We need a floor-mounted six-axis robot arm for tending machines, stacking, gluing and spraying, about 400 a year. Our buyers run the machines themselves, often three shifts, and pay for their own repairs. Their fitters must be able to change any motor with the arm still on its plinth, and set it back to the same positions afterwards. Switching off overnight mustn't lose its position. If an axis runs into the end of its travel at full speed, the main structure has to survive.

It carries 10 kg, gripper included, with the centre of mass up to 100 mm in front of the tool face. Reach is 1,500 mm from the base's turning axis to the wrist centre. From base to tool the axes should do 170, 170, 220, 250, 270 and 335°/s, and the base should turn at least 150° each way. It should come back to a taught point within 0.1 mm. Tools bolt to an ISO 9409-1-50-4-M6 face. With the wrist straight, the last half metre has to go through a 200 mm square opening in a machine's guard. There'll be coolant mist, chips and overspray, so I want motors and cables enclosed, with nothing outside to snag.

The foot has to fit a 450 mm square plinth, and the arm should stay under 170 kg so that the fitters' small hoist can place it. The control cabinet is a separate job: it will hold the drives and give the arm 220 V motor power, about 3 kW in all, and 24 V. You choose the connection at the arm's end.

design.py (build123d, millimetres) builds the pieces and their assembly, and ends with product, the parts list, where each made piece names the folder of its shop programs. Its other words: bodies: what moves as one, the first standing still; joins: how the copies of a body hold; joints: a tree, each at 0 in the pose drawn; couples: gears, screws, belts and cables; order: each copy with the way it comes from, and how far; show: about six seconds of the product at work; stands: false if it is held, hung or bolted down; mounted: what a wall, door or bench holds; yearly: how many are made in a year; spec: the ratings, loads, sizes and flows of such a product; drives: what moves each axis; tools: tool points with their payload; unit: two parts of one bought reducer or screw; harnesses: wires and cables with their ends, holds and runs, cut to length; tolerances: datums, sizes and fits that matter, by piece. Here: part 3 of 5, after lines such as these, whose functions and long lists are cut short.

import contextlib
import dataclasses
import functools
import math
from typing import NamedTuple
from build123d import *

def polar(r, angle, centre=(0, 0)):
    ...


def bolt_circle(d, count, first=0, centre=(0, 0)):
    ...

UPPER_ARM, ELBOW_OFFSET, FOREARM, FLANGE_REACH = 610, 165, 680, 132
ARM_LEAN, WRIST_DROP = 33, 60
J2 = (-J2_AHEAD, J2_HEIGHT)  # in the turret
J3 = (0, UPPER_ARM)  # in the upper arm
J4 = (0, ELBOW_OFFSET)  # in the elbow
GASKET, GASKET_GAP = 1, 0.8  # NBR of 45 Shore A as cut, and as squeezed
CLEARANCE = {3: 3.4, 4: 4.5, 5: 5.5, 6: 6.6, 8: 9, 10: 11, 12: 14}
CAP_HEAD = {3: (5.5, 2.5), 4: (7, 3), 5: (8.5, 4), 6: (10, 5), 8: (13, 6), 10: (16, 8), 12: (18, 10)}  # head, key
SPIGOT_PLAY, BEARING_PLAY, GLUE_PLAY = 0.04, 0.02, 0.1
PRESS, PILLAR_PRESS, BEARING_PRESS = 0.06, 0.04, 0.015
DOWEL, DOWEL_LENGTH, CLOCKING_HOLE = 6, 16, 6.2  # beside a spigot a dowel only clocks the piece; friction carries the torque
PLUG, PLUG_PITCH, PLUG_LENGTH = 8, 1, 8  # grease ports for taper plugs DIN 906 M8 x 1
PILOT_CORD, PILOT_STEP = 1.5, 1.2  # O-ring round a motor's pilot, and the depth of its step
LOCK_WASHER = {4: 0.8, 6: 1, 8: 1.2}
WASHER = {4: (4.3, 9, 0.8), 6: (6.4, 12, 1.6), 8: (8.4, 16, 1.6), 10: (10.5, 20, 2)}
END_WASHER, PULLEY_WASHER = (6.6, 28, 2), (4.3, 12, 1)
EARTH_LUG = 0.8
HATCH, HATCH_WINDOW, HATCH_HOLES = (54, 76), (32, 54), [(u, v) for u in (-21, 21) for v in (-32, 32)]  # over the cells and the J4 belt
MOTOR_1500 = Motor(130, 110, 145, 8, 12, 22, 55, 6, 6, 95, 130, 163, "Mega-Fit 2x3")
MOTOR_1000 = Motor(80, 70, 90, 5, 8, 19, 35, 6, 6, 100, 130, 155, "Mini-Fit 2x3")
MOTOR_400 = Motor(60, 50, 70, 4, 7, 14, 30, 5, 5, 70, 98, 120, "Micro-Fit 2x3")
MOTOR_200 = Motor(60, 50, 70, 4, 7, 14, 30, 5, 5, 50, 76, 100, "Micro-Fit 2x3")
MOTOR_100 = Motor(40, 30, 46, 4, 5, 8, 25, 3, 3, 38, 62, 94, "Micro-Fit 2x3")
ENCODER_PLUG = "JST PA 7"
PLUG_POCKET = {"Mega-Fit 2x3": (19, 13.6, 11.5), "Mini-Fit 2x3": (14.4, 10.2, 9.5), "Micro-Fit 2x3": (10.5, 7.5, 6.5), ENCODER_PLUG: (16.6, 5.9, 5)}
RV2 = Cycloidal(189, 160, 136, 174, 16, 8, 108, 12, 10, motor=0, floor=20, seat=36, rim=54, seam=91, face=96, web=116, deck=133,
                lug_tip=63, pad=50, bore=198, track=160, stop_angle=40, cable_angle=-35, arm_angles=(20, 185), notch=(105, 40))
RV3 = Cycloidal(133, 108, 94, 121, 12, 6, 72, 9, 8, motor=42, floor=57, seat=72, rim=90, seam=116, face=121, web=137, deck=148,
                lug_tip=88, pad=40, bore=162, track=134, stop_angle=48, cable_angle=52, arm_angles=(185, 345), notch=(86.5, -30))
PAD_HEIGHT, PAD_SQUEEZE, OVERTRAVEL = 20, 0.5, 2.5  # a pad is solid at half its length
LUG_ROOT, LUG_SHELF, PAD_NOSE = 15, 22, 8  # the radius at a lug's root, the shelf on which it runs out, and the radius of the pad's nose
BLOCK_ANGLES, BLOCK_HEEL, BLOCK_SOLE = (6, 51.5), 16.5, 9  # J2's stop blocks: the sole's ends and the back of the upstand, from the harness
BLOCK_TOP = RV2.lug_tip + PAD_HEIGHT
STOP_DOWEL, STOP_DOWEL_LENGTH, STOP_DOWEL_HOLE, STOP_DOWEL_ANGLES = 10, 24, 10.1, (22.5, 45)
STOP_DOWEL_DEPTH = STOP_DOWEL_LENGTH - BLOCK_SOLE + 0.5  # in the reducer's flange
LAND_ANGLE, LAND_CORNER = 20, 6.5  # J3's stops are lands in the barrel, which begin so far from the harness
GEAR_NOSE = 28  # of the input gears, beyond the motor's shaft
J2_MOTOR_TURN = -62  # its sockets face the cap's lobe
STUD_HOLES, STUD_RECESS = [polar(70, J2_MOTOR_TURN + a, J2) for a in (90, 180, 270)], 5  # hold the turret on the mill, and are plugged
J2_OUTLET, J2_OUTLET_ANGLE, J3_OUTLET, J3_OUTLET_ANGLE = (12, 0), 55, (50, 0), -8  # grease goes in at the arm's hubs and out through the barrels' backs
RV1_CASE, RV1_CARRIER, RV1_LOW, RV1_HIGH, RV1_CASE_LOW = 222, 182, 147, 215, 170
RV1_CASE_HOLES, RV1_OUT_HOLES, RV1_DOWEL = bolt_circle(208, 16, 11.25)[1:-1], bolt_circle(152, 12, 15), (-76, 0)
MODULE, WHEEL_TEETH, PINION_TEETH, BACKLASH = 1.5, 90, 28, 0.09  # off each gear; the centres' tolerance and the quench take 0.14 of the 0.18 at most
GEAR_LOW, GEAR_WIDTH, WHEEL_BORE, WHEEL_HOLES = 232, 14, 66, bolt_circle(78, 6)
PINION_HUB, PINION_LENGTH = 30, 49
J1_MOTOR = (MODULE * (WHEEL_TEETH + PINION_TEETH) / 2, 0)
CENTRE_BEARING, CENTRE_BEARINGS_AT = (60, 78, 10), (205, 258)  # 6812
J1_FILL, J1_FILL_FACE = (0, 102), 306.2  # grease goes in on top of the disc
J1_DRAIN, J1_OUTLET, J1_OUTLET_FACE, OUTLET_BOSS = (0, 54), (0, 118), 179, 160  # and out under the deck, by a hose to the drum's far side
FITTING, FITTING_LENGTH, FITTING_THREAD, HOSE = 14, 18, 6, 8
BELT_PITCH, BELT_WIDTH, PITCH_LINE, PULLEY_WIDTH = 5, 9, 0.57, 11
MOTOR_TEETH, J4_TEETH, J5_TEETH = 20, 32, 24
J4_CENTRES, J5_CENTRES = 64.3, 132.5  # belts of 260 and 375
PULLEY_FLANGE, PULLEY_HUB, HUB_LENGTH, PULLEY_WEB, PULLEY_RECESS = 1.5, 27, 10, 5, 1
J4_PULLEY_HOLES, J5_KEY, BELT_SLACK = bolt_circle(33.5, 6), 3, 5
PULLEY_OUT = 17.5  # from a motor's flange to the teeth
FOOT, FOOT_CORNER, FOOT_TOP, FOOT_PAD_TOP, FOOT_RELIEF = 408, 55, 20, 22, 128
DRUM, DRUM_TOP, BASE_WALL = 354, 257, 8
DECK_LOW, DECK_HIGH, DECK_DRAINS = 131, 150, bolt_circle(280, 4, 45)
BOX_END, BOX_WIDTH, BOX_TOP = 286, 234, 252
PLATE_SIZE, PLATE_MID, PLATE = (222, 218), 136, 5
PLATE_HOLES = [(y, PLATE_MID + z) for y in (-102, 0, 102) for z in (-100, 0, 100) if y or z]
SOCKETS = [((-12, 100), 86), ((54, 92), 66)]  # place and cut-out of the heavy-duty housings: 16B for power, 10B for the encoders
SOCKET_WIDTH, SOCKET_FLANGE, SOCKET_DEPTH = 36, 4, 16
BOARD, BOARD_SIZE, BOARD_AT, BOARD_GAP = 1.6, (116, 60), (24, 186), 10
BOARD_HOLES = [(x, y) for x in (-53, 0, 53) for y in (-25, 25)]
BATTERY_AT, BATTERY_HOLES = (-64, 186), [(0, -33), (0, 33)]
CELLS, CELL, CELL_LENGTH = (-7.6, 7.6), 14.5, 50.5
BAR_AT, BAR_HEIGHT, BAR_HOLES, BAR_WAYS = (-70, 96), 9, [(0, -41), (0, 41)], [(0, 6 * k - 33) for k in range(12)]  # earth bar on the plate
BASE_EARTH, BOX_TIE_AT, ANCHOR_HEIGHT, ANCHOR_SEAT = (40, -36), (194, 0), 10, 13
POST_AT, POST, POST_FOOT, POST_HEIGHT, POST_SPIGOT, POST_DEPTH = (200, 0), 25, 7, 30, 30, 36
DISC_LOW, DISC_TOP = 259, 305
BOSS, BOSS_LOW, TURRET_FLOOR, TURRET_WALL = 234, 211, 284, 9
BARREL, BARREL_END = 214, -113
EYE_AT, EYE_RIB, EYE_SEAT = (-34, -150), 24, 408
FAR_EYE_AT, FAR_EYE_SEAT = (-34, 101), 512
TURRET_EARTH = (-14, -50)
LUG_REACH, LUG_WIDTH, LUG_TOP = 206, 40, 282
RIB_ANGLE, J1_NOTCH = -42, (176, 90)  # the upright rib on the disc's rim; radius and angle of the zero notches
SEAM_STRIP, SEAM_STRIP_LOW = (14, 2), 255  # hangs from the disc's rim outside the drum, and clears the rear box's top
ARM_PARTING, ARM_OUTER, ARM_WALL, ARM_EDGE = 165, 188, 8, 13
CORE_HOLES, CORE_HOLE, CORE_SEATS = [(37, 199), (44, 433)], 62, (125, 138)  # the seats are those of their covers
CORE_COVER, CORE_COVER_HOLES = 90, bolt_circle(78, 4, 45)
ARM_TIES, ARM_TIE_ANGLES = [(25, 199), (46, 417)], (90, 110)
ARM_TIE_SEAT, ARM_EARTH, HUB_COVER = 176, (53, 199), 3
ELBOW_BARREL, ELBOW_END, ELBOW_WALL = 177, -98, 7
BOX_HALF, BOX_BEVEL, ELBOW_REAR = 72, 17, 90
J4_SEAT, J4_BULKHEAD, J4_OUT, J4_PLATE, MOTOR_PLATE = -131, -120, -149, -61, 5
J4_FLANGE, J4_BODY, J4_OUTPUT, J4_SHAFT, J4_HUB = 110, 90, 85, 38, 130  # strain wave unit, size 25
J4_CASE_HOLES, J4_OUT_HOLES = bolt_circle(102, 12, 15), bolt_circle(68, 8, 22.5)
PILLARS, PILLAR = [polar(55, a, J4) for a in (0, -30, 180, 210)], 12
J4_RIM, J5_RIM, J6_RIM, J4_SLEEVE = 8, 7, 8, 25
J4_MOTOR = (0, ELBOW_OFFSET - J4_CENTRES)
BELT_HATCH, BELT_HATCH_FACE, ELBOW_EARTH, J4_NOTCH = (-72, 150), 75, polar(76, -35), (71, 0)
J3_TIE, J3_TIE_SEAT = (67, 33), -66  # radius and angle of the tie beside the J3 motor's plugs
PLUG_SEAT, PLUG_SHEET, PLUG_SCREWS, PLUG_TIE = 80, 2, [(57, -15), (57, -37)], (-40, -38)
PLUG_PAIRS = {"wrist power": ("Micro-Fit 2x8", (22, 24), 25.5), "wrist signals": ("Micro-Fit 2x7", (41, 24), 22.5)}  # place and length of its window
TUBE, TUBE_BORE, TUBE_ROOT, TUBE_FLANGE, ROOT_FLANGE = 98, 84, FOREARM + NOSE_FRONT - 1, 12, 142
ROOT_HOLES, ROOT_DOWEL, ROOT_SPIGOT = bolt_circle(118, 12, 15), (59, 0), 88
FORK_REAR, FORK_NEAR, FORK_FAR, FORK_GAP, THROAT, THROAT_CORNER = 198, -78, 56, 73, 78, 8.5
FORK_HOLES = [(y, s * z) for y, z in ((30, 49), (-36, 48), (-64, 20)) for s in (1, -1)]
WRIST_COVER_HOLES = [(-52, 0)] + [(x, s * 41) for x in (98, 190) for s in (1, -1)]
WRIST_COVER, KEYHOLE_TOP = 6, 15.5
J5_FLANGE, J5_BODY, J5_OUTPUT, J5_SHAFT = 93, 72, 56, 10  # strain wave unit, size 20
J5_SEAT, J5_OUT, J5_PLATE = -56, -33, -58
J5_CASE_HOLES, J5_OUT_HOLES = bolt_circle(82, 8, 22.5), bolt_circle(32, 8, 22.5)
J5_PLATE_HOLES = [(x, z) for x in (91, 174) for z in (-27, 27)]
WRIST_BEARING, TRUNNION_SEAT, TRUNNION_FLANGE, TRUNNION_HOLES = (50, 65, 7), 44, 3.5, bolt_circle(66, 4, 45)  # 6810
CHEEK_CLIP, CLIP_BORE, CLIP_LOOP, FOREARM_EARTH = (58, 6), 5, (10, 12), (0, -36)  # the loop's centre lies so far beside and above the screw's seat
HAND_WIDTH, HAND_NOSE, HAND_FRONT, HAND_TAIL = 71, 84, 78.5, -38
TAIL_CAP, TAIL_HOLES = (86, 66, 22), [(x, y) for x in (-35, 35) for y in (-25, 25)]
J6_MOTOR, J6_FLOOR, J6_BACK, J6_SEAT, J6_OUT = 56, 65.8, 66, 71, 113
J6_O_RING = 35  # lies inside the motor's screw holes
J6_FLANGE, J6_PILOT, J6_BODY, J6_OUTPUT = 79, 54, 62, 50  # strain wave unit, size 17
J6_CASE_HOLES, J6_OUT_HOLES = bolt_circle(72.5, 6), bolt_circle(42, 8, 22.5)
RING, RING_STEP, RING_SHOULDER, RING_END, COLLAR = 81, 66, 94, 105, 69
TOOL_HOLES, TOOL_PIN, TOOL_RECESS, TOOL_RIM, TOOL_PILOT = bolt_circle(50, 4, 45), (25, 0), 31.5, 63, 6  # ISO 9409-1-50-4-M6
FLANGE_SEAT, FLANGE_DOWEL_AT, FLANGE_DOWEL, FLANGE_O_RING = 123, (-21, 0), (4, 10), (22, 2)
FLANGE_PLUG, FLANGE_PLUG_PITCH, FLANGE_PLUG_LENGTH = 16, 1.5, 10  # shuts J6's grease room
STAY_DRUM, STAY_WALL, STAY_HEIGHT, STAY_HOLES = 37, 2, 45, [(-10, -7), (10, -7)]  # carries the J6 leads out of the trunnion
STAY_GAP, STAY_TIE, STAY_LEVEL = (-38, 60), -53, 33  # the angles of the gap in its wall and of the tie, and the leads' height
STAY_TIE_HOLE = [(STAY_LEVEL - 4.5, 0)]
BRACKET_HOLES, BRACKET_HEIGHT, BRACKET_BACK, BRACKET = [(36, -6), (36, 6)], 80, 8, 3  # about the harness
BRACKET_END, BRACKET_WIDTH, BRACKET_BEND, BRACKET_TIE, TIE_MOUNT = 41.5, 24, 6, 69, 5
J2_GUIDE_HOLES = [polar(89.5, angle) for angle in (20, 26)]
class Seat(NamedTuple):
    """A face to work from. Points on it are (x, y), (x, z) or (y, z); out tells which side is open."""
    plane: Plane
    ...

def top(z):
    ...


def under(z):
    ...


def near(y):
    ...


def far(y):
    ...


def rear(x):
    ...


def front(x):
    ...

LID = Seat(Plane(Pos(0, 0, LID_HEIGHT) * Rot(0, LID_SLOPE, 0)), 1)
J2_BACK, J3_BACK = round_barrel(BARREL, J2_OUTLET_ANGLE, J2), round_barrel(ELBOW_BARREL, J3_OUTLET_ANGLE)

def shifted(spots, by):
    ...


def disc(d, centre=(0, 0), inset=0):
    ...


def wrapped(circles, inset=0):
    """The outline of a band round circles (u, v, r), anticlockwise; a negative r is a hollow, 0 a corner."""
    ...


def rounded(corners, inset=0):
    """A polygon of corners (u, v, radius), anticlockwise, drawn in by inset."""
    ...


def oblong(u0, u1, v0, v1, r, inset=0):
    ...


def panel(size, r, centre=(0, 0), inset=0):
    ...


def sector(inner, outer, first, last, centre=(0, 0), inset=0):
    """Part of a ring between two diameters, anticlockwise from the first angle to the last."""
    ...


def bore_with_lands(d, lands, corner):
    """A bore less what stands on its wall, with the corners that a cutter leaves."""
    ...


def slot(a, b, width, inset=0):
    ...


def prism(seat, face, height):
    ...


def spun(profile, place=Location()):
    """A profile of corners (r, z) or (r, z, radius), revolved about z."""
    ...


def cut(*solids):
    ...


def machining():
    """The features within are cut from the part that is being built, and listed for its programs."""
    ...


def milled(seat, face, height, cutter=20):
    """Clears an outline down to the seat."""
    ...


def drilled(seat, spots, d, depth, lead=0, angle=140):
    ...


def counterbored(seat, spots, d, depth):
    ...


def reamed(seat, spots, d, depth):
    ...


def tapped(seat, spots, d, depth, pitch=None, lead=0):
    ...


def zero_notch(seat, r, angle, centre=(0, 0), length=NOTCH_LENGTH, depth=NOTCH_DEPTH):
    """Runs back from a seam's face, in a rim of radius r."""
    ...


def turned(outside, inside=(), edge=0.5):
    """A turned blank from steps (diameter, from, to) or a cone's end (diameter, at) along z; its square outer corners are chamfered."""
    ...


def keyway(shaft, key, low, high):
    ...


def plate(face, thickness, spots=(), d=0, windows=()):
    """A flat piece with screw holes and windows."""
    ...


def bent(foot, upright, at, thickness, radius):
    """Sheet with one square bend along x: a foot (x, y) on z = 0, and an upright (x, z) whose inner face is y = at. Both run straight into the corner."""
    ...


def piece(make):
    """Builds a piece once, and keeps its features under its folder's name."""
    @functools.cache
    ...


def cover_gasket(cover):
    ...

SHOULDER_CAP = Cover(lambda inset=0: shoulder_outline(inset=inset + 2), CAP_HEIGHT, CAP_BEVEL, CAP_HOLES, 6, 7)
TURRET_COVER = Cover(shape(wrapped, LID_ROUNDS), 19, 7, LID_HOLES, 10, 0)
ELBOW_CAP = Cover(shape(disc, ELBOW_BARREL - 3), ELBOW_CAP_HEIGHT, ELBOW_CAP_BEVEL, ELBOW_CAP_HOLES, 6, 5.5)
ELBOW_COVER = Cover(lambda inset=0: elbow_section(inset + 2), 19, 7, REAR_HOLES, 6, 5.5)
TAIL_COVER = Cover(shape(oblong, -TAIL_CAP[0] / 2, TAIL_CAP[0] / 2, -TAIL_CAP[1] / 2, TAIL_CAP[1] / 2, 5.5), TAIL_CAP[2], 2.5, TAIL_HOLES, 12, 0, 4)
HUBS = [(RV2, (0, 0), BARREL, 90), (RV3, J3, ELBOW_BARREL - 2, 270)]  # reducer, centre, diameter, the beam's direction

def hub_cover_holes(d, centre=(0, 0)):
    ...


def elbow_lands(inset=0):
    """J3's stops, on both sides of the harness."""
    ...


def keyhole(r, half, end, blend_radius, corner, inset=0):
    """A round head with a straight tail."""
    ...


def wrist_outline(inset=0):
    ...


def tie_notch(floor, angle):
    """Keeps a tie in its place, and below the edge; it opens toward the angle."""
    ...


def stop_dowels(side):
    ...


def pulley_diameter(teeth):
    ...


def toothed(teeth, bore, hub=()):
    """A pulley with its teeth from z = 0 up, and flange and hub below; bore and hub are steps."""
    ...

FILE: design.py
@piece
def make_tool_flange():
    with BuildPart() as part:
        floor = FLANGE_REACH - TOOL_PILOT
        turned([(TOOL_RIM, J6_OUT - 2, FLANGE_REACH)], [(J6_OUTPUT, J6_OUT - 2, J6_OUT), (13, J6_OUT, floor), (TOOL_RECESS, floor, FLANGE_REACH)])
        with machining():
            counterbored(top(FLANGE_REACH), J6_OUT_HOLES, 7.5, FLANGE_REACH - FLANGE_SEAT)
            drilled(top(FLANGE_SEAT), J6_OUT_HOLES, CLEARANCE[4], 11)
            tapped(top(floor), [(0, 0)], FLANGE_PLUG, floor - J6_OUT + 3, FLANGE_PLUG_PITCH)
            zero_notch(top(FLANGE_REACH), TOOL_RIM / 2, 90, length=TOOL_PILOT + 4)
            reamed(under(J6_OUT), [FLANGE_DOWEL_AT], FLANGE_DOWEL[0], FLANGE_DOWEL[1] / 2 + 0.5)
            tapped(top(FLANGE_REACH), TOOL_HOLES, 6, 10)
            reamed(top(FLANGE_REACH), [TOOL_PIN], 6, 8)
    return part.part


def motor_plate(outline, motor, centre, windows, more_holes=()):
    with BuildPart() as part:
        add(plate(outline, MOTOR_PLATE, windows=[disc(motor.pilot + 0.3, centre), *windows]))
        with machining():
            tapped(top(MOTOR_PLATE), [*motor.holes(centre), *more_holes], motor.screw, MOTOR_PLATE + 2)
    return part.part


@piece
def make_j4_motor_plate():
    """Goes in raised, so that the pulley enters the slack belt, and is levered down through the hatch, where the span is gauged."""
    side = [(31, J4_MOTOR[1] - 31, 4), (31, 123, 4), (58, 123, 6), (63, 178, 5), (22, 178, 5), (18, ELBOW_OFFSET - 18, 10)]
    slots = [slot((y, z - BELT_SLACK), (y, z + 2), CLEARANCE[6]) for y, z in PILLARS]
    return motor_plate(rounded(side + [(-y, z, r) for y, z, r in side[::-1]]), MOTOR_400, J4_MOTOR, slots, shifted(BRACKET_HOLES, J4))


@piece
def make_j5_motor_plate():
    slots = [slot((x - 1.5, z), (x + 1.5, z), 5) for x, z in J5_PLATE_HOLES]
    return motor_plate(oblong(82.5, 182, -34, 34, 7), MOTOR_200, (J5_CENTRES, 0), slots)


def tie_notches():
    return [slot((s * 8, BRACKET_TIE), (s * 20, BRACKET_TIE), 6) for s in (1, -1)]


@piece
def make_cable_bracket():
    """An angle whose upright stands beside the harness on the z axis; a tie passes round its waist."""
    t, x = BRACKET, BRACKET_BACK
    with BuildPart() as part:
        side = [(x, 0, BRACKET_BEND + t), (BRACKET_END, 0, 0), (BRACKET_END, t, 0), (x + t, t, BRACKET_BEND), (x + t, BRACKET_HEIGHT, 0), (x, BRACKET_HEIGHT, 0)]
        add(prism(far(-BRACKET_WIDTH / 2), rounded(side), BRACKET_WIDTH))
        cut(*(prism(rear(0), notch, 20) for notch in tie_notches()), *(prism(top(0), disc(CLEARANCE[4], spot), t) for spot in BRACKET_HOLES))
    return part.part


@piece
def make_j6_cable_stay():
    """A drum that stands on the J6 motor round both plugs, and turns with it in the trunnion. The leads come out through its gap, are tied to its wall,
    and wind on it as J5 turns; a loop in the cheek takes up their slack."""
    with BuildPart() as part:
        turned([(STAY_DRUM, 0, STAY_HEIGHT)], [(18, 0, STAY_WALL), (STAY_DRUM - 2 * STAY_WALL, STAY_WALL, STAY_HEIGHT)])
        with machining():
            gap = sector(10, STAY_DRUM + 30, *STAY_GAP)
            milled(top(STAY_LEVEL - 11), gap, STAY_HEIGHT - STAY_LEVEL + 11, 12)
            milled(under(6), oblong(-30, 30, 4, 35, 6.5), 6, 12)
            drilled(under(0), STAY_HOLES, CLEARANCE[3], STAY_WALL + 1)
            drilled(Seat(Plane((*polar(STAY_DRUM / 2, STAY_TIE), 0), (0, 0, 1), (*polar(1, STAY_TIE), 0)), 1), STAY_TIE_HOLE, 3, STAY_WALL + 1)
    return part.part


@piece
def make_plug_bracket():
    """Hangs from the elbow's roof. The wrist harness's two housings snap into its windows, and the arm's harness is tied to its leg."""
    (tie_at, leg), roof_at = PLUG_TIE, PLUG_SCREWS[0][0] + 6
    bar = roof_at - 14
    foot = rounded([(roof_at, 0, 0), (bar, 0, 0), (bar, leg + 8, 4), (tie_at - 8, leg + 8, 3), (tie_at - 8, leg - 8, 3), (roof_at, leg - 8, 4)])
    foot -= [*(disc(CLEARANCE[4], spot) for spot in PLUG_SCREWS), *(tie_notch((tie_at, leg + 5 * s), 90 * s) for s in (1, -1))]
    upright = rounded([(bar, 0, 0), (roof_at, 0, 0), (roof_at, 43, 4), (12, 43, 4), (12, 6, 2), (bar, 6, 1)])
    windows = [panel((7.5, length), 0, at) for _, at, length in PLUG_PAIRS.values()]  # without the notches for their ears
    return bent(foot, upright - windows, 0, PLUG_SHEET, PLUG_SHEET)


def socket_holes(length, centre=(0, 0)):
    return shifted([(y, side * (length + 17) / 2) for y in (-16, 16) for side in (-1, 1)], centre)


SOCKET_HOLES = [spot for at, length in SOCKETS for spot in socket_holes(length, at)]


def plate_outline(inset=0):
    w, h = PLATE_SIZE
    return oblong(-w / 2, w / 2, PLATE_MID - h / 2, PLATE_MID + h / 2, 8, inset)


@piece
def make_connector_plate():
    windows = [panel((SOCKET_WIDTH, length), 2, at) for at, length in SOCKETS] + [panel(HATCH_WINDOW, 2, BATTERY_AT)]
    with BuildPart() as part:
        add(plate(plate_outline(), PLATE, PLATE_HOLES, CLEARANCE[5], windows))
        with machining():
            tapped(top(PLATE), SOCKET_HOLES + shifted(BAR_HOLES, BAR_AT) + shifted(HATCH_HOLES, BATTERY_AT), 4, PLATE + 2)
            tapped(top(PLATE), shifted(BOARD_HOLES, BOARD_AT) + shifted(BATTERY_HOLES, BATTERY_AT), 3, PLATE + 2)
    return part.part


@piece
def make_connector_gasket():
    return plate(plate_outline(), GASKET, PLATE_HOLES, CLEARANCE[5], [plate_outline(16)])


@piece
def make_encoder_board():
    w, h = BOARD_SIZE
    return plate(oblong(-w / 2, w / 2, -h / 2, h / 2, 0), BOARD, BOARD_HOLES, 3.2)


@piece
def make_shoulder_hub_cover():
    return plate(disc(HUBS[0][2] - 12), HUB_COVER, hub_cover_holes(HUBS[0][2]), CLEARANCE[4])


@piece
def make_elbow_hub_cover():
    return plate(disc(HUBS[1][2] - 12), HUB_COVER, hub_cover_holes(HUBS[1][2]), CLEARANCE[4])


@piece
def make_core_hole_cover():
    return plate(disc(CORE_COVER), HUB_COVER, CORE_COVER_HOLES, CLEARANCE[4])


@piece
def make_core_hole_gasket():
    return plate(disc(CORE_COVER), GASKET, CORE_COVER_HOLES, CLEARANCE[4], [disc(CORE_HOLE + 4)])


@piece
def make_hatch_cover():
    return plate(panel(HATCH, 6), HUB_COVER, HATCH_HOLES, CLEARANCE[4])


@piece
def make_hatch_gasket():
    return plate(panel(HATCH, 6), GASKET, HATCH_HOLES, CLEARANCE[4], [panel(HATCH_WINDOW, 2)])


def hub_gasket(d):
    return plate(disc(d - 13), GASKET, hub_cover_holes(d), CLEARANCE[4], [disc(d - 41)])


@piece
def make_shoulder_hub_gasket():
    return hub_gasket(HUBS[0][2])


@piece
def make_elbow_hub_gasket():
    return hub_gasket(HUBS[1][2])


@piece
def make_turret_gasket():
    return cover_gasket(TURRET_COVER)


@piece
def make_shoulder_cap_gasket():
    return cover_gasket(SHOULDER_CAP)


@piece
def make_elbow_cap_gasket():
    return cover_gasket(ELBOW_CAP)


@piece
def make_elbow_cover_gasket():
    return cover_gasket(ELBOW_COVER)


@piece
def make_wrist_gasket():
    return plate(wrist_outline(0.5), GASKET, WRIST_COVER_HOLES, CLEARANCE[4], [keyhole(47, 36, 184, 30, 6)])


# ================================================================ bought parts
def ring(bore, outside, low, high, place=Location()):
    return spun([(bore / 2, low), (outside / 2, low), (outside / 2, high), (bore / 2, high)], place)


def stepped(steps, place=Location()):
    """A round body from steps (diameter, from, to)."""
    return spun([(0, steps[0][1]), *((d / 2, z) for d, *ends in steps for z in ends), (0, steps[-1][2])], place)


def pins(seat, spots, d, depth):
    return [ring(0, d, -depth, 0, seat.place(spot)) for spot in spots]


def hexagon(across_flats):
    return rounded([(*spot, 0) for spot in bolt_circle(across_flats / math.cos(math.pi / 6), 6)])


@functools.cache
def screw(standard, d, length):
    head, key = CAP_HEAD[d]
    crown, key, heads = {"ISO4762": (d, key, [(d / 2, 0), (head / 2, 0), (head / 2, 0.9 * d), (head / 2 - 0.1 * d, d)]),
                         "ISO7380": (0.55 * d, 0.6 * d, [(d / 2, 0), (0.95 * d, 0), (0.9 * d, 0.2 * d), (0.4 * d, 0.55 * d)]),
                         "ISO10642": (0, 0.6 * d, [(d / 2, -0.62 * d), (1.12 * d, 0)]),
                         "ISO4026": (0, 0.5 * d, [(d / 2, 0)])}[standard]
    with BuildPart() as part:
        add(spun([(0, -length), (d / 2, -length), *heads, (0, crown)]))
        cut(prism(under(crown), hexagon(key), 0.45 * d))
    return part.part


def taper_plug(d, length):
    """Its taper of 1:16, which seats and seals it, is drawn parallel."""
    return ring(0, d, -length, 0) - prism(under(0), hexagon(d / 2), length / 2)


def seam_strip():
    """Runs round the turret's rim, and is notched for the stop lug and the upright rib."""
    (width, thickness), (x, y), half = SEAM_STRIP, polar(DRUM / 2 + 2, RIB_ANGLE), LUG_WIDTH / 2 + 1
    notches = [oblong(-LUG_REACH, -160, -half, half, 0), oblong(x - 16, x + 7, y - 6, y + 22, 0)]
    return ring(DRUM, DRUM + 2 * thickness, SEAM_STRIP_LOW, SEAM_STRIP_LOW + width) - [prism(top(DISC_LOW), notch, 20) for notch in notches]


def hose_fitting(elbow=False):
    """A push-in fitting with its thread below z = 0; the elbow's mouth points to +x."""
    drop = DECK_LOW - J1_OUTLET[1]
    side = rear(0).place((0, drop))
    with BuildPart() as part:
        add(stepped([(PLUG, -FITTING_THREAD, 0), (FITTING, 0, drop + 8 if elbow else FITTING_LENGTH)]))
        if elbow:
            add(ring(0, FITTING - 1, 0, FITTING_LENGTH, side))
            cut(ring(0, HOSE - 2, -3, FITTING_LENGTH, side))
        cut(ring(0, 5, -FITTING_THREAD, drop if elbow else FITTING_LENGTH))
    return part.part


def stop_pad(rv):
    """Lies anticlockwise of a stop's face, which is at angle 0; turned over, it fits the other stop."""
    if rv is RV2:
        outline = sector(rv.track + 1, rv.bore - 1, 0, rv.pad_angle())
    else:
        room = Rot(0, 0, -rv.cable_angle - rv.stop_angle) * bore_with_lands(rv.bore, elbow_lands(), LAND_CORNER)
        outline = (room & sector(rv.track + 1, ELBOW_BARREL, -5, rv.pad_angle())).face()
    pad = prism(top(-PAD_HEIGHT / 2), outline, PAD_HEIGHT)
    nose = pad.faces().sort_by(Axis.Y)[-1]
    return pad.fillet(PAD_NOSE, nose.edges().filter_by(Axis.Z, reverse=True))


def washers(d, *names):
    """One under the head of each screw."""
    bore, outside, thickness = WASHER[d]
    washer = ring(bore, outside, 0, thickness)
    return [place * Pos(0, 0, -thickness) * washer for name in names for place in SCREWS[name][4]]


@functools.cache
def lock_washer(d):
    """It hangs under the screw's head at z = 0."""
    return ring(d + 0.4, max(CAP_HEAD[d][0], 8), -LOCK_WASHER[d], 0)


def o_ring(bore, cord):
    with BuildPart() as part:
        Torus((bore + cord) / 2, cord / 2)
    return part.part


def face_groove(seat, bore, cord):
    return ring(bore - 0.4 * cord, bore + 2.4 * cord, -0.8 * cord, 0, seat.place())


def bearing_rings(bore, outside, width):
    """Inner and outer ring; the balls are drawn as a ridge on the inner one."""
    middle = (bore + outside) / 2
    race = lambda play: stepped([(middle - 2 + 80 * play, 0, width / 3 - play), (middle + 3 + play, width / 3 - play, 2 * width / 3 + play), (middle - 2 + 80 * play, 2 * width / 3 + play, width)])
    return race(0) - ring(0, bore, 0, width), ring(0, outside, 0, width) - race(0.03)


def lip_seal(bore, outside, width):
    r, edge = bore / 2, outside / 2
    return spun([(r - 0.2, 1.5), (r + 1.5, 0.5), (r + 2.5, width - 2), (edge - 2, width - 2), (edge - 2, 0), (edge, 0), (edge, width), (r + 0.6, width)])


def motor_outline(m, relief=True):
    with BuildSketch() as sketch:
        Rectangle(m.frame, m.frame)
        Circle(m.circle / 2 + m.screw + (m.frame > 40), mode=Mode.INTERSECT)
        for spot in m.holes():
            add(slot(spot, (2 * spot[0], 2 * spot[1]), CAP_HEAD[m.screw][0] + 1.5) if relief else disc(CLEARANCE[m.screw], spot), mode=Mode.SUBTRACT)
    return sketch.face()

def rotor_steps(m, play=0):
    """Encoder disc, brake disc, magnets, and the journals between them."""
    journal, gap = m.shaft + 3 + play, 10 * play
    discs = [(0.4 * m.frame, -m.encoder + 6, -m.encoder + 8), (0.5 * m.frame, -m.stator - 10, -m.stator - 6), (0.55 * m.frame, -m.stator + 6, -m.flange - 4)]
    ends = [low - gap for _, low, _ in discs[1:]] + [m.shoulder()]
    return [step for (d, low, high), end in zip(discs, ends) for step in ((d + 2 * gap, low - gap, high + gap), (journal, high + gap, end))]


STAY_THREADS = rear(MOTOR_100.frame / 2), [(x, -y - J6_MOTOR) for x, y in STAY_HOLES], 3, 6  # the J6 motor's holes for a cable clamp


def motor_parts(m):
    """Stator, rotor, brake and encoder; the flange's face is z = 0 and the shaft points to +z."""
    room = stepped(rotor_steps(m, 0.05))
    with BuildPart() as stator:
        add(prism(under(0), motor_outline(m, False), m.flange))
        add(prism(under(-m.flange), motor_outline(m), m.stator - m.flange))
        add(ring(0, m.pilot - SPIGOT_PLAY, 0, m.shoulder() - 0.5))
        cut(room)
    with BuildPart() as rotor:
        add(stepped(rotor_steps(m) + [(m.shaft - 0.01, m.shoulder(), m.shaft_length)]))
        add(prism(rear(0), slot((0, 0.45 * m.shaft_length), (0, m.shaft_length - m.key), m.key - 0.02), m.key_top()))
        cut(*pins(top(m.shaft_length), [(0, 0)], m.end_screw, 2.5 * m.end_screw + 1))
    rest = []
    for (low, high), plug, (x, _, z) in zip(((m.stator, m.brake), (m.brake, m.encoder)), (m.plug, ENCODER_PLUG), m.sockets()):
        w, h, depth = PLUG_POCKET[plug]
        with BuildPart() as housing:
            add(prism(under(-low), motor_outline(m), high - low))
            cut(room, prism(front(x), oblong(-w / 2, w / 2, z - h / 2, z + h / 2, 0), depth))
        rest.append(housing.part)
    if m is MOTOR_100:
        rest[0] -= pins(*STAY_THREADS)
    return stator.part, rotor.part, *rest


ALONG_Y, ALONG_X = far(0).place(), rear(0).place()


def with_bearings(d, low, high, rows, play=0):
    """A reducer's output with its main bearings, which are drawn as ridges."""
    edges = [low, *(z for a, b in rows for z in (a - play, b + play)), high]
    return [(d + 6 + play if k % 2 else d - SPIGOT_PLAY + 20 * play, a, b) for k, (a, b) in enumerate(zip(edges, edges[1:]))]


def cycloidal_parts(rv, m):
    """Case, carrier and input gear."""
    end, rows, tip = rv.face - 11, [(rv.floor + 5, rv.floor + 12), (rv.face - 22, rv.face - 15)], rv.motor + m.shaft_length
    with BuildPart() as case:
        add(stepped([(rv.spigot - SPIGOT_PLAY, rv.floor + 2, rv.seat), (rv.flange, rv.seat, rv.rim), (rv.spigot, rv.rim, end)], ALONG_Y))
        cut(stepped(with_bearings(rv.carrier, rv.floor, end, rows, 0.04), ALONG_Y), ring(rv.spigot - 4, rv.spigot, rv.seat - 8.75, rv.seat - 5.25, ALONG_Y),
            *pins(far(rv.rim), rv.case_holes(), CLEARANCE[rv.case_screw], rv.rim - rv.seat))
        if rv is RV2:
            cut(*(Rot(0, -rv.cable_angle, 0) * pin for pin in pins(far(rv.rim), stop_dowels(1) + stop_dowels(-1), STOP_DOWEL, STOP_DOWEL_DEPTH)))
    with BuildPart() as carrier:
        add(stepped(with_bearings(rv.carrier, rv.floor + 3, rv.face, rows), ALONG_Y))
        cut(ring(0, m.shaft + 14, rv.floor, rv.face, ALONG_Y), face_groove(far(rv.face), 45, 2.5), *pins(far(rv.face), [rv.dowel()], DOWEL, DOWEL_LENGTH / 2),
            *pins(far(rv.face), rv.out_holes(), rv.out_screw, 2.2 * rv.out_screw))
    with BuildPart() as gear:
        add(stepped([(m.shaft + 12, rv.motor + 10, tip + 6), (20, tip + 6, tip + GEAR_NOSE)], ALONG_Y))
        cut(keyed_bore(m, far(rv.motor).place()))
    return case.part, carrier.part, gear.part


def keyed_bore(m, place):
    """The room for a motor's shaft, key and end screw."""
    bore = stepped([(m.shaft, 0, m.shaft_length), (CLEARANCE[m.end_screw], m.shaft_length, m.shaft_length + 40)])
    return place * (bore + prism(top(0), oblong(0, m.key_top() + 0.3, -m.key / 2, m.key / 2, 0), m.shaft_length))


def hollow_cycloidal_parts():
    """Case, carrier and centre gear of J1."""
    rows, (bore, outside, width), (low, high) = [(RV1_CASE_LOW + 4, RV1_CASE_LOW + 12), (RV1_HIGH - 14, RV1_HIGH - 6)], CENTRE_BEARING, CENTRE_BEARINGS_AT
    with BuildPart() as case:
        add(ring(0, RV1_CASE - SPIGOT_PLAY, RV1_CASE_LOW, RV1_HIGH))
        cut(stepped(with_bearings(RV1_CARRIER, RV1_LOW, RV1_HIGH, rows, 0.04)), face_groove(top(RV1_HIGH), 188, 2.5), *pins(top(RV1_HIGH), RV1_CASE_HOLES, CLEARANCE[8], 50))
    with BuildPart() as carrier:
        add(stepped(with_bearings(RV1_CARRIER, RV1_LOW, RV1_HIGH, rows)))
        cut(stepped([(56, RV1_LOW, low - 1.5), (72, low - 1.5, low), (outside, low, RV1_HIGH)]), face_groove(under(RV1_LOW), 126, 2.5),
            *pins(under(RV1_LOW), RV1_OUT_HOLES, 10, 22), *pins(under(RV1_LOW), [RV1_DOWEL], DOWEL, DOWEL_LENGTH / 2), *pins(under(RV1_LOW), [J1_DRAIN], 8, 70))
    with BuildPart() as gear:
        journal = bore + BEARING_PRESS
        add(stepped([(journal, low, low + width), (66, low + width, GEAR_LOW - 8), (88, GEAR_LOW - 8, GEAR_LOW), (WHEEL_BORE - 0.02, GEAR_LOW, high), (journal, high, high + width)]))
        cut(ring(0, 50, low, high + width), *pins(top(GEAR_LOW), WHEEL_HOLES, 5, 8))
    return case.part, carrier.part, gear.part


def strain_wave_parts(case, output, cup, bearing, generator, place):
    """Circular spline with the crossed roller's outer ring, flexspline with its inner ring, and wave generator.

    case, generator: steps; output, cup: (diameter, from, to); bearing: (from, to)."""
    (d, low, high), (cup_d, cup_low, cup_high) = output, cup
    flexspline = stepped(with_bearings(d, low, high, [bearing]), place) + ring(cup_d - 3, cup_d, cup_low, cup_high, place)
    cam = stepped(generator, place)
    shaft = ring(0, min(step[0] for step in generator) + 0.05, generator[0][1] - 1, generator[-1][2] + 1, place)
    room = [stepped(with_bearings(d, low - 0.5, high + 0.5, [bearing], 0.04), place), ring(0, cup_d + 1, cup_low - 1, cup_high + 1, place), shaft]
    return stepped(case, place) - room, flexspline - shaft, cam


J4_SHAFT_END = J4_PLATE + MOTOR_PLATE - PULLEY_OUT - PULLEY_WEB
J5_SHAFT_END = J5_PLATE - PULLEY_OUT - PULLEY_WIDTH + PULLEY_RECESS + 0.5


def j4_reducer_parts():
    end = J4_SHAFT_END
    case, flexspline, generator = strain_wave_parts([(J4_FLANGE, J4_SEAT - J4_RIM, J4_SEAT), (J4_BODY - SPIGOT_PLAY, J4_SEAT, -99)], (J4_OUTPUT, J4_OUT, -132), (64, -132, -108),
                                                    (-137, -134), [(J4_SHAFT - 0.02, J4_OUT + 0.5, -121), (60.5, -121, -108), (J4_SHAFT - 0.02, -108, end)], ALONG_X)
    return (case - pins(front(J4_SEAT - J4_RIM), J4_CASE_HOLES, CLEARANCE[4], J4_RIM), flexspline - pins(front(J4_OUT), J4_OUT_HOLES, 5, 12),
            generator - [ring(0, 29, J4_OUT, end, ALONG_X), *pins(rear(end), J4_PULLEY_HOLES, 3, 6)])


def j5_reducer_parts():
    shoulder, rim = J5_PLATE - PULLEY_OUT, J5_SEAT - J5_RIM
    case, flexspline, generator = strain_wave_parts([(60, rim - 5, rim), (J5_FLANGE, rim, J5_SEAT), (J5_BODY - SPIGOT_PLAY, J5_SEAT, -37.5)], (J5_OUTPUT, -46, J5_OUT), (51, -60, -46),
                                                    (-44, -40), [(J5_SHAFT + 4, shoulder, -60), (47.5, -60, -51), (J5_SHAFT + 4, -51, -41)], ALONG_Y)
    key = prism(rear(0), slot((J5_SHAFT_END + 2, 0), (shoulder - 2, 0), J5_KEY - 0.02), J5_SHAFT / 2 + 0.4 * J5_KEY)
    generator = generator + ring(0, J5_SHAFT - 0.02, J5_SHAFT_END, shoulder, ALONG_Y) + key - pins(near(J5_SHAFT_END), [(0, 0)], 4, 10)
    return case - pins(near(rim), J5_CASE_HOLES, CLEARANCE[5], J5_RIM), flexspline - pins(far(J5_OUT), J5_OUT_HOLES, 5, 11), generator


def j6_reducer_parts():
    rim, tip = J6_SEAT + J6_RIM, J6_MOTOR + MOTOR_100.shaft_length
    case, flexspline, generator = strain_wave_parts([(J6_PILOT - SPIGOT_PLAY, J6_BACK, J6_SEAT), (J6_FLANGE, J6_SEAT, rim), (J6_BODY, rim, J6_OUT - 3)], (J6_OUTPUT, 98, J6_OUT), (44, 70, 98),
                                                    (101, 107), [(16, 66, 70), (40.5, 70, 79), (16, 79, tip + 3)], Location())
    flexspline -= [face_groove(top(J6_OUT), *FLANGE_O_RING), *pins(top(J6_OUT), [FLANGE_DOWEL_AT], FLANGE_DOWEL[0], FLANGE_DOWEL[1] / 2)]
    return (case - pins(top(rim), J6_CASE_HOLES, CLEARANCE[3], J6_RIM), flexspline - [*pins(top(J6_OUT), J6_OUT_HOLES, 4, 9), ring(0, 10, 90, J6_OUT)],
            generator - keyed_bore(MOTOR_100, top(J6_MOTOR).place(turn=90)))


def lifting_eye():
    with BuildPart() as part:
        add(spun([(0, -17), (5, -17), (5, 0), (10, 0), (10, 3), (5, 9), (0, 9)]))
        with Locations(Pos(0, 0, 25) * Rot(90, 0, 0)):
            Torus(17, 4)
    return part.part


SET_SCREW_AT = (0, -PULLEY_FLANGE - HUB_LENGTH / 2)


def motor_pulley():
    low = -PULLEY_FLANGE - HUB_LENGTH
    with BuildPart() as part:
        toothed(MOTOR_TEETH, [(MOTOR_400.shaft, low, PULLEY_WIDTH)], [(PULLEY_HUB, low, -PULLEY_FLANGE)])
        cut(*pins(far(PULLEY_HUB / 2), [SET_SCREW_AT], 4, 8))
        keyway(MOTOR_400.shaft, MOTOR_400.key, low, PULLEY_WIDTH)
    return part.part


def j5_pulley():
    """Keyed, and drawn against the shaft's shoulder by an end screw."""
    with BuildPart() as part:
        toothed(J5_TEETH, [(17, -PULLEY_FLANGE, PULLEY_RECESS), (J5_SHAFT, PULLEY_RECESS, PULLEY_WIDTH)])
        keyway(J5_SHAFT, J5_KEY, PULLEY_RECESS, PULLEY_WIDTH)
    return part.part


def bulkhead_socket(length, contacts):
    """A heavy-duty housing with its insert of crimped pins; the panel's face is z = 0. Its own gasket is left out."""
    with BuildPart() as part:
        add(plate(panel((43, length + 27), 4), SOCKET_FLANGE, socket_holes(length), CLEARANCE[4]))
        add(prism(top(0), panel((43, length + 7), 5), 28))
        cut(prism(top(12), panel((SOCKET_WIDTH, length), 3), 16))
        add(prism(top(-SOCKET_DEPTH), panel((SOCKET_WIDTH - 2, length - 2), 2), SOCKET_DEPTH + 14))
        add(pins(top(22), contacts, 1.6, 8))
        add([ring(0, 6, 21, 26, side(0).place((end * (length / 2 - 11), 18))) for side in (rear, front) for end in (-1, 1)])
    return part.part


CELL_PLACES = [far(-CELL_LENGTH / 2).place((x, CELL / 2 + 0.5)) for x in CELLS]


def battery_holder():
    """The cells snap in through the plate's hatch, and are changed one at a time; the spring contacts are left out."""
    with BuildPart() as part:
        add(plate(panel((36, 76), 4), 2, BATTERY_HOLES, CLEARANCE[3]))
        add(prism(top(0), panel((36, 58), 3), 18))
        cut(*(ring(0, CELL + 0.1, 0, CELL_LENGTH, place) for place in CELL_PLACES))
        cut(*(prism(top(0), panel((CELL - 0.7, CELL_LENGTH), 0, (x, 0)), CELL / 2) for x in CELLS))
    return part.part


def earth_bar():
    """Its terminal screws are left out."""
    return plate(panel((9, 90), 1), BAR_HEIGHT, BAR_HOLES, CLEARANCE[4]) - pins(top(BAR_HEIGHT), BAR_WAYS, 4, 7)


def cable_clip():
    """A loop along x that grips the J6 leads."""
    loop, (y, z) = rear(0).place(CLIP_LOOP), CLIP_LOOP
    with BuildPart() as part:
        add(plate(oblong(-5, 5, -4.5, y + 3, 1), 2, [(0, 0)], CLEARANCE[4]))
        add(prism(top(0), panel((8, 4), 1, (0, y)), z))
        add(ring(0, CLIP_BORE + 2, -4, 4, loop))
        cut(ring(0, CLIP_BORE, -6, 6, loop))
    return part.part


def board_spacer():
    with BuildPart() as part:
        add(prism(top(0), hexagon(5.5), BOARD_GAP))
        add(ring(0, 3, -4, 0))
        cut(*pins(top(BOARD_GAP), [(0, 0)], 3, 6))
    return part.part


def tie_mount():
    """A screw-on saddle for a cable tie; the harness lies along x."""
    with BuildPart() as part:
        add(plate(oblong(-7, 7, -8, 8, 2), TIE_MOUNT, [(0, 0)], CLEARANCE[4]))
        cut(ring(0, 8, 2, TIE_MOUNT))
    return part.part


def belt(teeth, centres):
    """Round a pulley at the origin and the motor's pulley on +x; its teeth are left out."""
    wheels = [(0, 0, pulley_diameter(teeth) / 2), (centres, 0, pulley_diameter(MOTOR_TEETH) / 2)]
    return plate(wrapped(wheels, -1.5), BELT_WIDTH, windows=[wrapped(wheels)])


# ================================================================ places
FIXED = Location()  # base, and turret at J1 = 0
ARM = Pos(J2[0], 0, J2[1]) * Rot(0, ARM_LEAN, 0)
ELBOW = Pos((ARM * Pos(0, 0, UPPER_ARM)).position)
J4_AXIS = ELBOW * Pos(0, 0, ELBOW_OFFSET)
WRIST = J4_AXIS * Pos(-FOREARM, 0, 0)
HAND = WRIST * Rot(0, -90 - WRIST_DROP, 0)

PLATE_IN = BOX_END + GASKET_GAP
BOARD_PLACE = front(PLATE_IN - BOARD_GAP).place(BOARD_AT)
MOTORS = {1: (MOTOR_1500, under(TURRET_FLOOR).place(J1_MOTOR, turn=-90)),
          2: (MOTOR_1500, far(RV2.motor).place(J2, turn=J2_MOTOR_TURN)),
          3: (MOTOR_1000, ELBOW * far(RV3.motor).place()),
          4: (MOTOR_400, ELBOW * front(J4_PLATE + MOTOR_PLATE).place(J4_MOTOR, turn=90)),
          5: (MOTOR_200, WRIST * near(J5_PLATE).place((J5_CENTRES, 0))),
          6: (MOTOR_100, HAND * top(J6_MOTOR).place(turn=90))}
M1, M2, M3, M4, M5, M6 = (place for _, place in MOTORS.values())
WHEEL = Rot(0, 0, 180 / WHEEL_TEETH)  # a gap faces the pinion
SHOULDER = Pos(J2[0], 0, J2[1])
MOTOR_PULLEYS = [place * Pos(0, 0, PULLEY_OUT) for place in (M4, M5)]
J4_BELT = J4_PLATE + MOTOR_PLATE - PULLEY_OUT - PULLEY_WIDTH
J5_BELT = J5_PLATE - PULLEY_OUT - PULLEY_WIDTH
J4_PULLEY, J5_PULLEY = J4_AXIS * rear(J4_BELT).place(), WRIST * far(J5_BELT).place()
BRACKETS = [top(TURRET_FLOOR).place(turn=90), WRIST * rear(FORK_REAR - 4 - BRACKET).place(turn=180), J4_AXIS * rear(J4_PLATE + MOTOR_PLATE).place()]
TIE_MOUNTS = [*(ARM * near(ARM_TIE_SEAT).place(spot, turn=angle) for spot, angle in zip(ARM_TIES, ARM_TIE_ANGLES)), ELBOW * near(J3_TIE_SEAT).place(polar(*J3_TIE), turn=J3_TIE[1] - 90)]
PLUG_BRACKET = J4_AXIS * front(PLUG_SEAT + PLUG_SHEET).place(turn=90)
BOX_TIE = top(FOOT_TOP + BASE_WALL).place(BOX_TIE_AT)
CLIP, STAY_PLACE = WRIST * far(TRUNNION_SEAT).place(CHEEK_CLIP, turn=-90), HAND * far(MOTOR_100.frame / 2).place()
POST_PLACE, BATTERY, EARTH_BAR = top(BOX_TOP).place(POST_AT), front(PLATE_IN).place(BATTERY_AT), front(PLATE_IN).place(BAR_AT)
HATCHES = [rear(PLATE_IN + PLATE).place(BATTERY_AT), ELBOW * far(BELT_HATCH_FACE).place(BELT_HATCH)]
DRAIN_ELBOW, DRAIN_FITTING = under(DECK_LOW).place(J1_DRAIN, turn=90), near(OUTLET_BOSS).place(J1_OUTLET)
EYES = [Pos(*EYE_AT, EYE_SEAT), Pos(*FAR_EYE_AT, FAR_EYE_SEAT)]
CORE_COVER_PLACES = [ARM * near(seat).place(centre) for centre, seat in zip(CORE_HOLES, CORE_SEATS)]
WRIST_SIDES = [near(FORK_NEAR), far(FORK_FAR)]
SQUEEZE = (GASKET_GAP - GASKET) / 2


def on(frame, seat, spots, height=0):
    return [frame * seat.place(spot, height) for spot in spots]


def cover_screws(frame, seat, cover, centre=(0, 0)):
    return on(frame, seat, shifted(cover.holes, centre), GASKET_GAP + cover.seat)


def set_screw(pulley_place, length):
    return on(pulley_place, far(MOTOR_400.shaft / 2 + length), [SET_SCREW_AT])


PLUGS = [far(J1_OUTLET_FACE).place(J1_OUTLET), top(J1_FILL_FACE).place(J1_FILL), *on(FIXED, near(RV2.motor), STUD_HOLES), J2_BACK.place(J2_OUTLET),
         ELBOW * J3_BACK.place(J3_OUTLET), *(ARM * far(rv.deck).place(centre) for rv, centre, *_ in HUBS)]
EARTHS = {name: (body, frame * seat.place(at, LOCK_WASHER[4], turn)) for name, body, frame, seat, at, turn in (  # on a serrated washer; the lug points along x
    ("Base", "base", FIXED, under(DECK_LOW), BASE_EARTH, 0), ("Turret", "turret", FIXED, top(TURRET_FLOOR), TURRET_EARTH, 180),
    ("Arm", "upper arm", ARM, near(ARM_TIE_SEAT), ARM_EARTH, 90), ("Elbow", "elbow", ELBOW, near(ELBOW_END), ELBOW_EARTH, 90),
    ("Forearm", "forearm", WRIST, front(FORK_REAR - 4), FOREARM_EARTH, 90))}
BLOCKS = SHOULDER * far(RV2.rim).place(turn=RV2.cable_angle)
J2_GUIDE, J3_GUIDE = SHOULDER * far(BLOCK_TOP).place(turn=RV2.cable_angle), ELBOW * far(RV3.rim).place(turn=RV3.cable_angle + 180 / RV3.case_count)


def stop_pads(frame, rv):
    pad, middle = stop_pad(rv), rv.lug_tip + PAD_HEIGHT / 2
    return [frame * seat(middle).place(turn=rv.cable_angle + side * rv.stop_angle) * pad for seat, side in ((near, 1), (far, -1))]


# Cap screws are of class 12.9, and in aluminium are tightened as 8.8. All screws but those of covers, board and earth lugs are set with medium thread lock.
CAP, BUTTON, SUNK, GRUB = "ISO4762", "ISO7380", "ISO10642", "ISO4026"
SCREWS = {  # name: standard, thread, length, body, places
    "Stop buffer screw": (BUTTON, 6, 10, "base", on(POST_PLACE, top(POST_HEIGHT), [(0, 0)], END_WASHER[2])),
    "J1 carrier screw": (CAP, 10, 35, "base", on(FIXED, under(DECK_LOW), RV1_OUT_HOLES)),
    "Tie anchor screw": (CAP, 5, 20, "base", on(FIXED, under(ANCHOR_SEAT), [BOX_TIE_AT])),
    "Connector plate screw": (CAP, 5, 12, "base", on(FIXED, rear(PLATE_IN), PLATE_HOLES, PLATE)),
    "Socket screw": (CAP, 4, 8, "base", on(FIXED, rear(PLATE_IN), SOCKET_HOLES, PLATE + SOCKET_FLANGE)),
    "Earth bar screw": (CAP, 4, 14, "base", on(EARTH_BAR, top(BAR_HEIGHT), BAR_HOLES, LOCK_WASHER[4])),
    **{f"{name} earth screw": (CAP, 4, 10, body, [place * Pos(0, 0, EARTH_LUG)]) for name, (body, place) in EARTHS.items()},
    "Board screw": (CAP, 3, 6, "base", on(BOARD_PLACE, top(BOARD), BOARD_HOLES)),
    "Battery screw": (CAP, 3, 6, "base", on(FIXED, front(PLATE_IN), shifted(BATTERY_HOLES, BATTERY_AT), 2)),
    "Battery hatch screw": (BUTTON, 4, 10, "base", on(HATCHES[0], top(GASKET_GAP + HUB_COVER), HATCH_HOLES)),
    "J1 wheel screw": (CAP, 5, 20, "j1 wheel", on(WHEEL, top(GEAR_LOW + GEAR_WIDTH), WHEEL_HOLES)),
    "J1 case screw": (CAP, 8, 60, "turret", on(FIXED, under(RV1_CASE_LOW), RV1_CASE_HOLES)),
    "J1 pinion screw with thread lock": (BUTTON, 6, 16, "j1 rotor", on(M1, top(MOTOR_1500.shoulder() + PINION_LENGTH), [(0, 0)], END_WASHER[2] + LOCK_WASHER[6])),
    "J1 motor screw": (CAP, 8, 25, "turret", on(M1, under(-MOTOR_1500.flange), MOTOR_1500.holes(), LOCK_WASHER[8])),
    "Turret bracket screw": (CAP, 4, 10, "turret", on(BRACKETS[0], top(BRACKET), BRACKET_HOLES)),
    "J2 case screw": (CAP, 8, 35, "turret", on(SHOULDER, far(RV2.rim), RV2.case_holes()[3:-1])),
    "J2 block screw": (CAP, 8, 65, "turret", on(SHOULDER, far(BLOCK_TOP), [RV2.case_holes()[k] for k in (2, -1)])),
    "J2 block heel screw": (CAP, 8, 45, "turret", on(SHOULDER, far(RV2.rim + BLOCK_SOLE), RV2.case_holes()[:2])),
    "J2 guide screw": (CAP, 4, 10, "turret", on(J2_GUIDE, top(BRACKET), J2_GUIDE_HOLES)),
    "J2 motor screw": (CAP, 8, 25, "turret", on(M2, under(-MOTOR_1500.flange), MOTOR_1500.holes(), LOCK_WASHER[8])),
    "J2 gear screw": (CAP, 6, 40, "j2 rotor", on(M2, top(MOTOR_1500.shaft_length + GEAR_NOSE), [(0, 0)], LOCK_WASHER[6])),
    "Turret cover screw": (CAP, 5, 20, "turret", cover_screws(FIXED, LID, TURRET_COVER)),
    "Shoulder cap screw": (CAP, 5, 16, "turret", cover_screws(FIXED, near(BARREL_END), SHOULDER_CAP, J2)),
    "J2 carrier screw": (CAP, 10, 40, "upper arm", on(ARM, far(RV2.web), RV2.out_holes(), WASHER[10][2])),
    "J3 carrier screw": (CAP, 8, 30, "upper arm", on(ARM, far(RV3.web), RV3.out_holes(J3), WASHER[8][2])),
    "Arm tie screw": (BUTTON, 4, 8, "upper arm", [place * Pos(0, 0, 2) for place in TIE_MOUNTS[:2]]),
    "Hub cover screw": (BUTTON, 4, 10, "upper arm", on(ARM, far(ARM_OUTER), [s for _, centre, d, _ in HUBS for s in hub_cover_holes(d, centre)], GASKET_GAP + HUB_COVER)),
    "Core cover screw": (BUTTON, 4, 10, "upper arm", [place * Pos(*at, GASKET_GAP + HUB_COVER) for place in CORE_COVER_PLACES for at in CORE_COVER_HOLES]),
    "J3 case screw": (CAP, 6, 30, "elbow", on(ELBOW, far(RV3.rim), RV3.case_holes()[1:-1])),
    "J3 guide screw": (CAP, 6, 35, "elbow", on(ELBOW, far(RV3.rim), [RV3.case_holes()[k] for k in (0, -1)], BRACKET)),
    "Elbow tie screw": (BUTTON, 4, 8, "elbow", [TIE_MOUNTS[2] * Pos(0, 0, 2)]),
    "Plug bracket screw": (CAP, 4, 10, "elbow", on(PLUG_BRACKET, under(0), PLUG_SCREWS)),
    "J3 motor screw": (CAP, 5, 16, "elbow", on(M3, under(-MOTOR_1000.flange), MOTOR_1000.holes())),
    "J3 gear screw": (CAP, 6, 40, "j3 rotor", on(M3, top(MOTOR_1000.shaft_length + GEAR_NOSE), [(0, 0)], LOCK_WASHER[6])),
    "J4 case screw": (CAP, 4, 16, "elbow", on(J4_AXIS, front(J4_SEAT - J4_RIM), J4_CASE_HOLES)),
    "J4 motor screw": (CAP, 4, 12, "elbow", on(M4, under(-MOTOR_400.flange), MOTOR_400.holes())),
    "J4 plate screw": (CAP, 6, 16, "elbow", on(ELBOW, rear(J4_PLATE + MOTOR_PLATE), PILLARS, WASHER[6][2])),
    "Elbow bracket screw": (CAP, 4, 8, "elbow", on(BRACKETS[2], top(BRACKET), BRACKET_HOLES)),
    "J4 motor set screw": (GRUB, 4, 6, "j4 rotor", set_screw(MOTOR_PULLEYS[0], 6)),
    "J4 pulley screw": (CAP, 3, 10, "j4 input", on(J4_PULLEY, top(PULLEY_WIDTH), J4_PULLEY_HOLES)),
    "Belt hatch screw": (BUTTON, 4, 10, "elbow", on(HATCHES[1], top(GASKET_GAP + HUB_COVER), HATCH_HOLES)),
    "Elbow cap screw": (CAP, 5, 16, "elbow", cover_screws(ELBOW, near(ELBOW_END), ELBOW_CAP)),
    "Elbow cover screw": (CAP, 5, 16, "elbow", cover_screws(ELBOW, rear(ELBOW_REAR), ELBOW_COVER)),
    "J4 hub screw": (CAP, 5, 25, "forearm", on(WRIST, front(TUBE_ROOT - 4), J4_OUT_HOLES)),
    "Tube root screw": (CAP, 6, 25, "forearm", on(WRIST, front(TUBE_ROOT - TUBE_FLANGE), ROOT_HOLES)),
    "Tube bracket screw": (CAP, 4, 10, "forearm", on(BRACKETS[1], under(0), BRACKET_HOLES)),
    "Fork screw": (CAP, 6, 25, "forearm", on(WRIST, rear(FORK_REAR + TUBE_FLANGE), FORK_HOLES)),
    "J5 case screw": (CAP, 5, 16, "forearm", on(WRIST, near(J5_SEAT - J5_RIM), J5_CASE_HOLES)),
    "J5 motor screw": (CAP, 4, 12, "forearm", on(M5, under(-MOTOR_200.flange), MOTOR_200.holes())),
    "J5 plate screw": (CAP, 4, 16, "forearm", on(WRIST, near(J5_PLATE - MOTOR_PLATE), J5_PLATE_HOLES, WASHER[4][2])),
    "J5 motor set screw": (GRUB, 4, 6, "j5 rotor", set_screw(MOTOR_PULLEYS[1], 6)),
    "J5 pulley screw": (BUTTON, 4, 8, "j5 input", on(J5_PULLEY, under(PULLEY_RECESS), [(0, 0)], PULLEY_WASHER[2])),
    "Trunnion screw": (SUNK, 4, 10, "forearm", on(WRIST, far(TRUNNION_SEAT + TRUNNION_FLANGE), TRUNNION_HOLES)),
    "Cable clip screw": (BUTTON, 4, 8, "forearm", [CLIP * Pos(0, 0, 2)]),
    "Belt cover screw": (SUNK, 4, 14, "forearm", on(WRIST, WRIST_SIDES[0], WRIST_COVER_HOLES, GASKET_GAP + WRIST_COVER)),
    "Cable cover screw": (SUNK, 4, 14, "forearm", on(WRIST, WRIST_SIDES[1], WRIST_COVER_HOLES, GASKET_GAP + WRIST_COVER)),
    "J5 output screw": (CAP, 5, 16, "hand", on(HAND, far(J5_OUT + 7), J5_OUT_HOLES)),
    "J6 motor screw": (CAP, 4, 12, "hand", on(M6, under(-MOTOR_100.flange), MOTOR_100.holes())),
    "Cable stay screw": (BUTTON, 3, 6, "hand", on(STAY_PLACE, top(STAY_WALL), STAY_HOLES)),
    "J6 case screw": (CAP, 3, 25, "hand", on(HAND, top(RING_SHOULDER - 5), J6_CASE_HOLES)),
    "J6 generator screw": (CAP, 3, 10, "j6 rotor", on(M6, top(MOTOR_100.shaft_length + 3), [(0, 0)])),
    "Tail cap screw": (CAP, 4, 20, "hand", on(HAND, under(HAND_TAIL), TAIL_HOLES, TAIL_COVER.seat)),
    "Flange screw": (CAP, 4, 16, "flange", on(HAND, top(FLANGE_SEAT), J6_OUT_HOLES)),
}
END_SCREWS = ("J1 pinion screw with thread lock", "J2 gear screw", "J3 gear screw")
PAINTED_SCREWS = ("Tube root screw", "Fork screw")
O_RINGS = {"J1 case O-ring": (188, 2.5), "J1 carrier O-ring": (126, 2.5), "J2 case O-ring": (RV2.spigot - 4, 2.5), "J3 case O-ring": (RV3.spigot - 4, 2.5),
           "Carrier O-ring": (45, 2.5), "Large motor O-ring": (MOTOR_1500.pilot, PILOT_CORD), "Small motor O-ring": (MOTOR_1000.pilot, PILOT_CORD),
           "J6 motor O-ring": (MOTOR_100.pilot, PILOT_CORD), "J6 case O-ring": (J6_O_RING, PILOT_CORD), "Flange O-ring": FLANGE_O_RING}


def fitted(name):
    *size, _, places = SCREWS[name]
    return [place * screw(*size) for place in places]


def sealed(name, *places):
    """O-rings in their grooves; they are drawn round, not squeezed."""
    bore, cord = O_RINGS[name]
    return [place * Pos(0, 0, -0.4 * cord) * o_ring(bore, cord) for place in places]


# ================================================================ wiring
def spot(frame, *point):
    return [round(v, 2) for v in (frame * Pos(*point)).position]


def way(frame, *direction):
    return [round(v, 5) for v in Axis((0, 0, 0), direction).located(frame).direction]


def plate_end(copy, x, at, pins):
    """Wires with crimped contacts or ferrules, which go in from the plate's inner side."""
    return {"on": copy, "by": "ferrule", "at": [x, *at], "out": [-1, 0, 0], "pins": {str(k): [x, at[0] + y, at[1] + z] for k, (y, z) in pins}}


def tie(copy, frame, point, along):
    return {"tie": copy, "at": spot(frame, *point), "along": way(frame, *along)}


def breakout(frame, point, along):
    return {"at": spot(frame, *point), "along": way(frame, *along)}
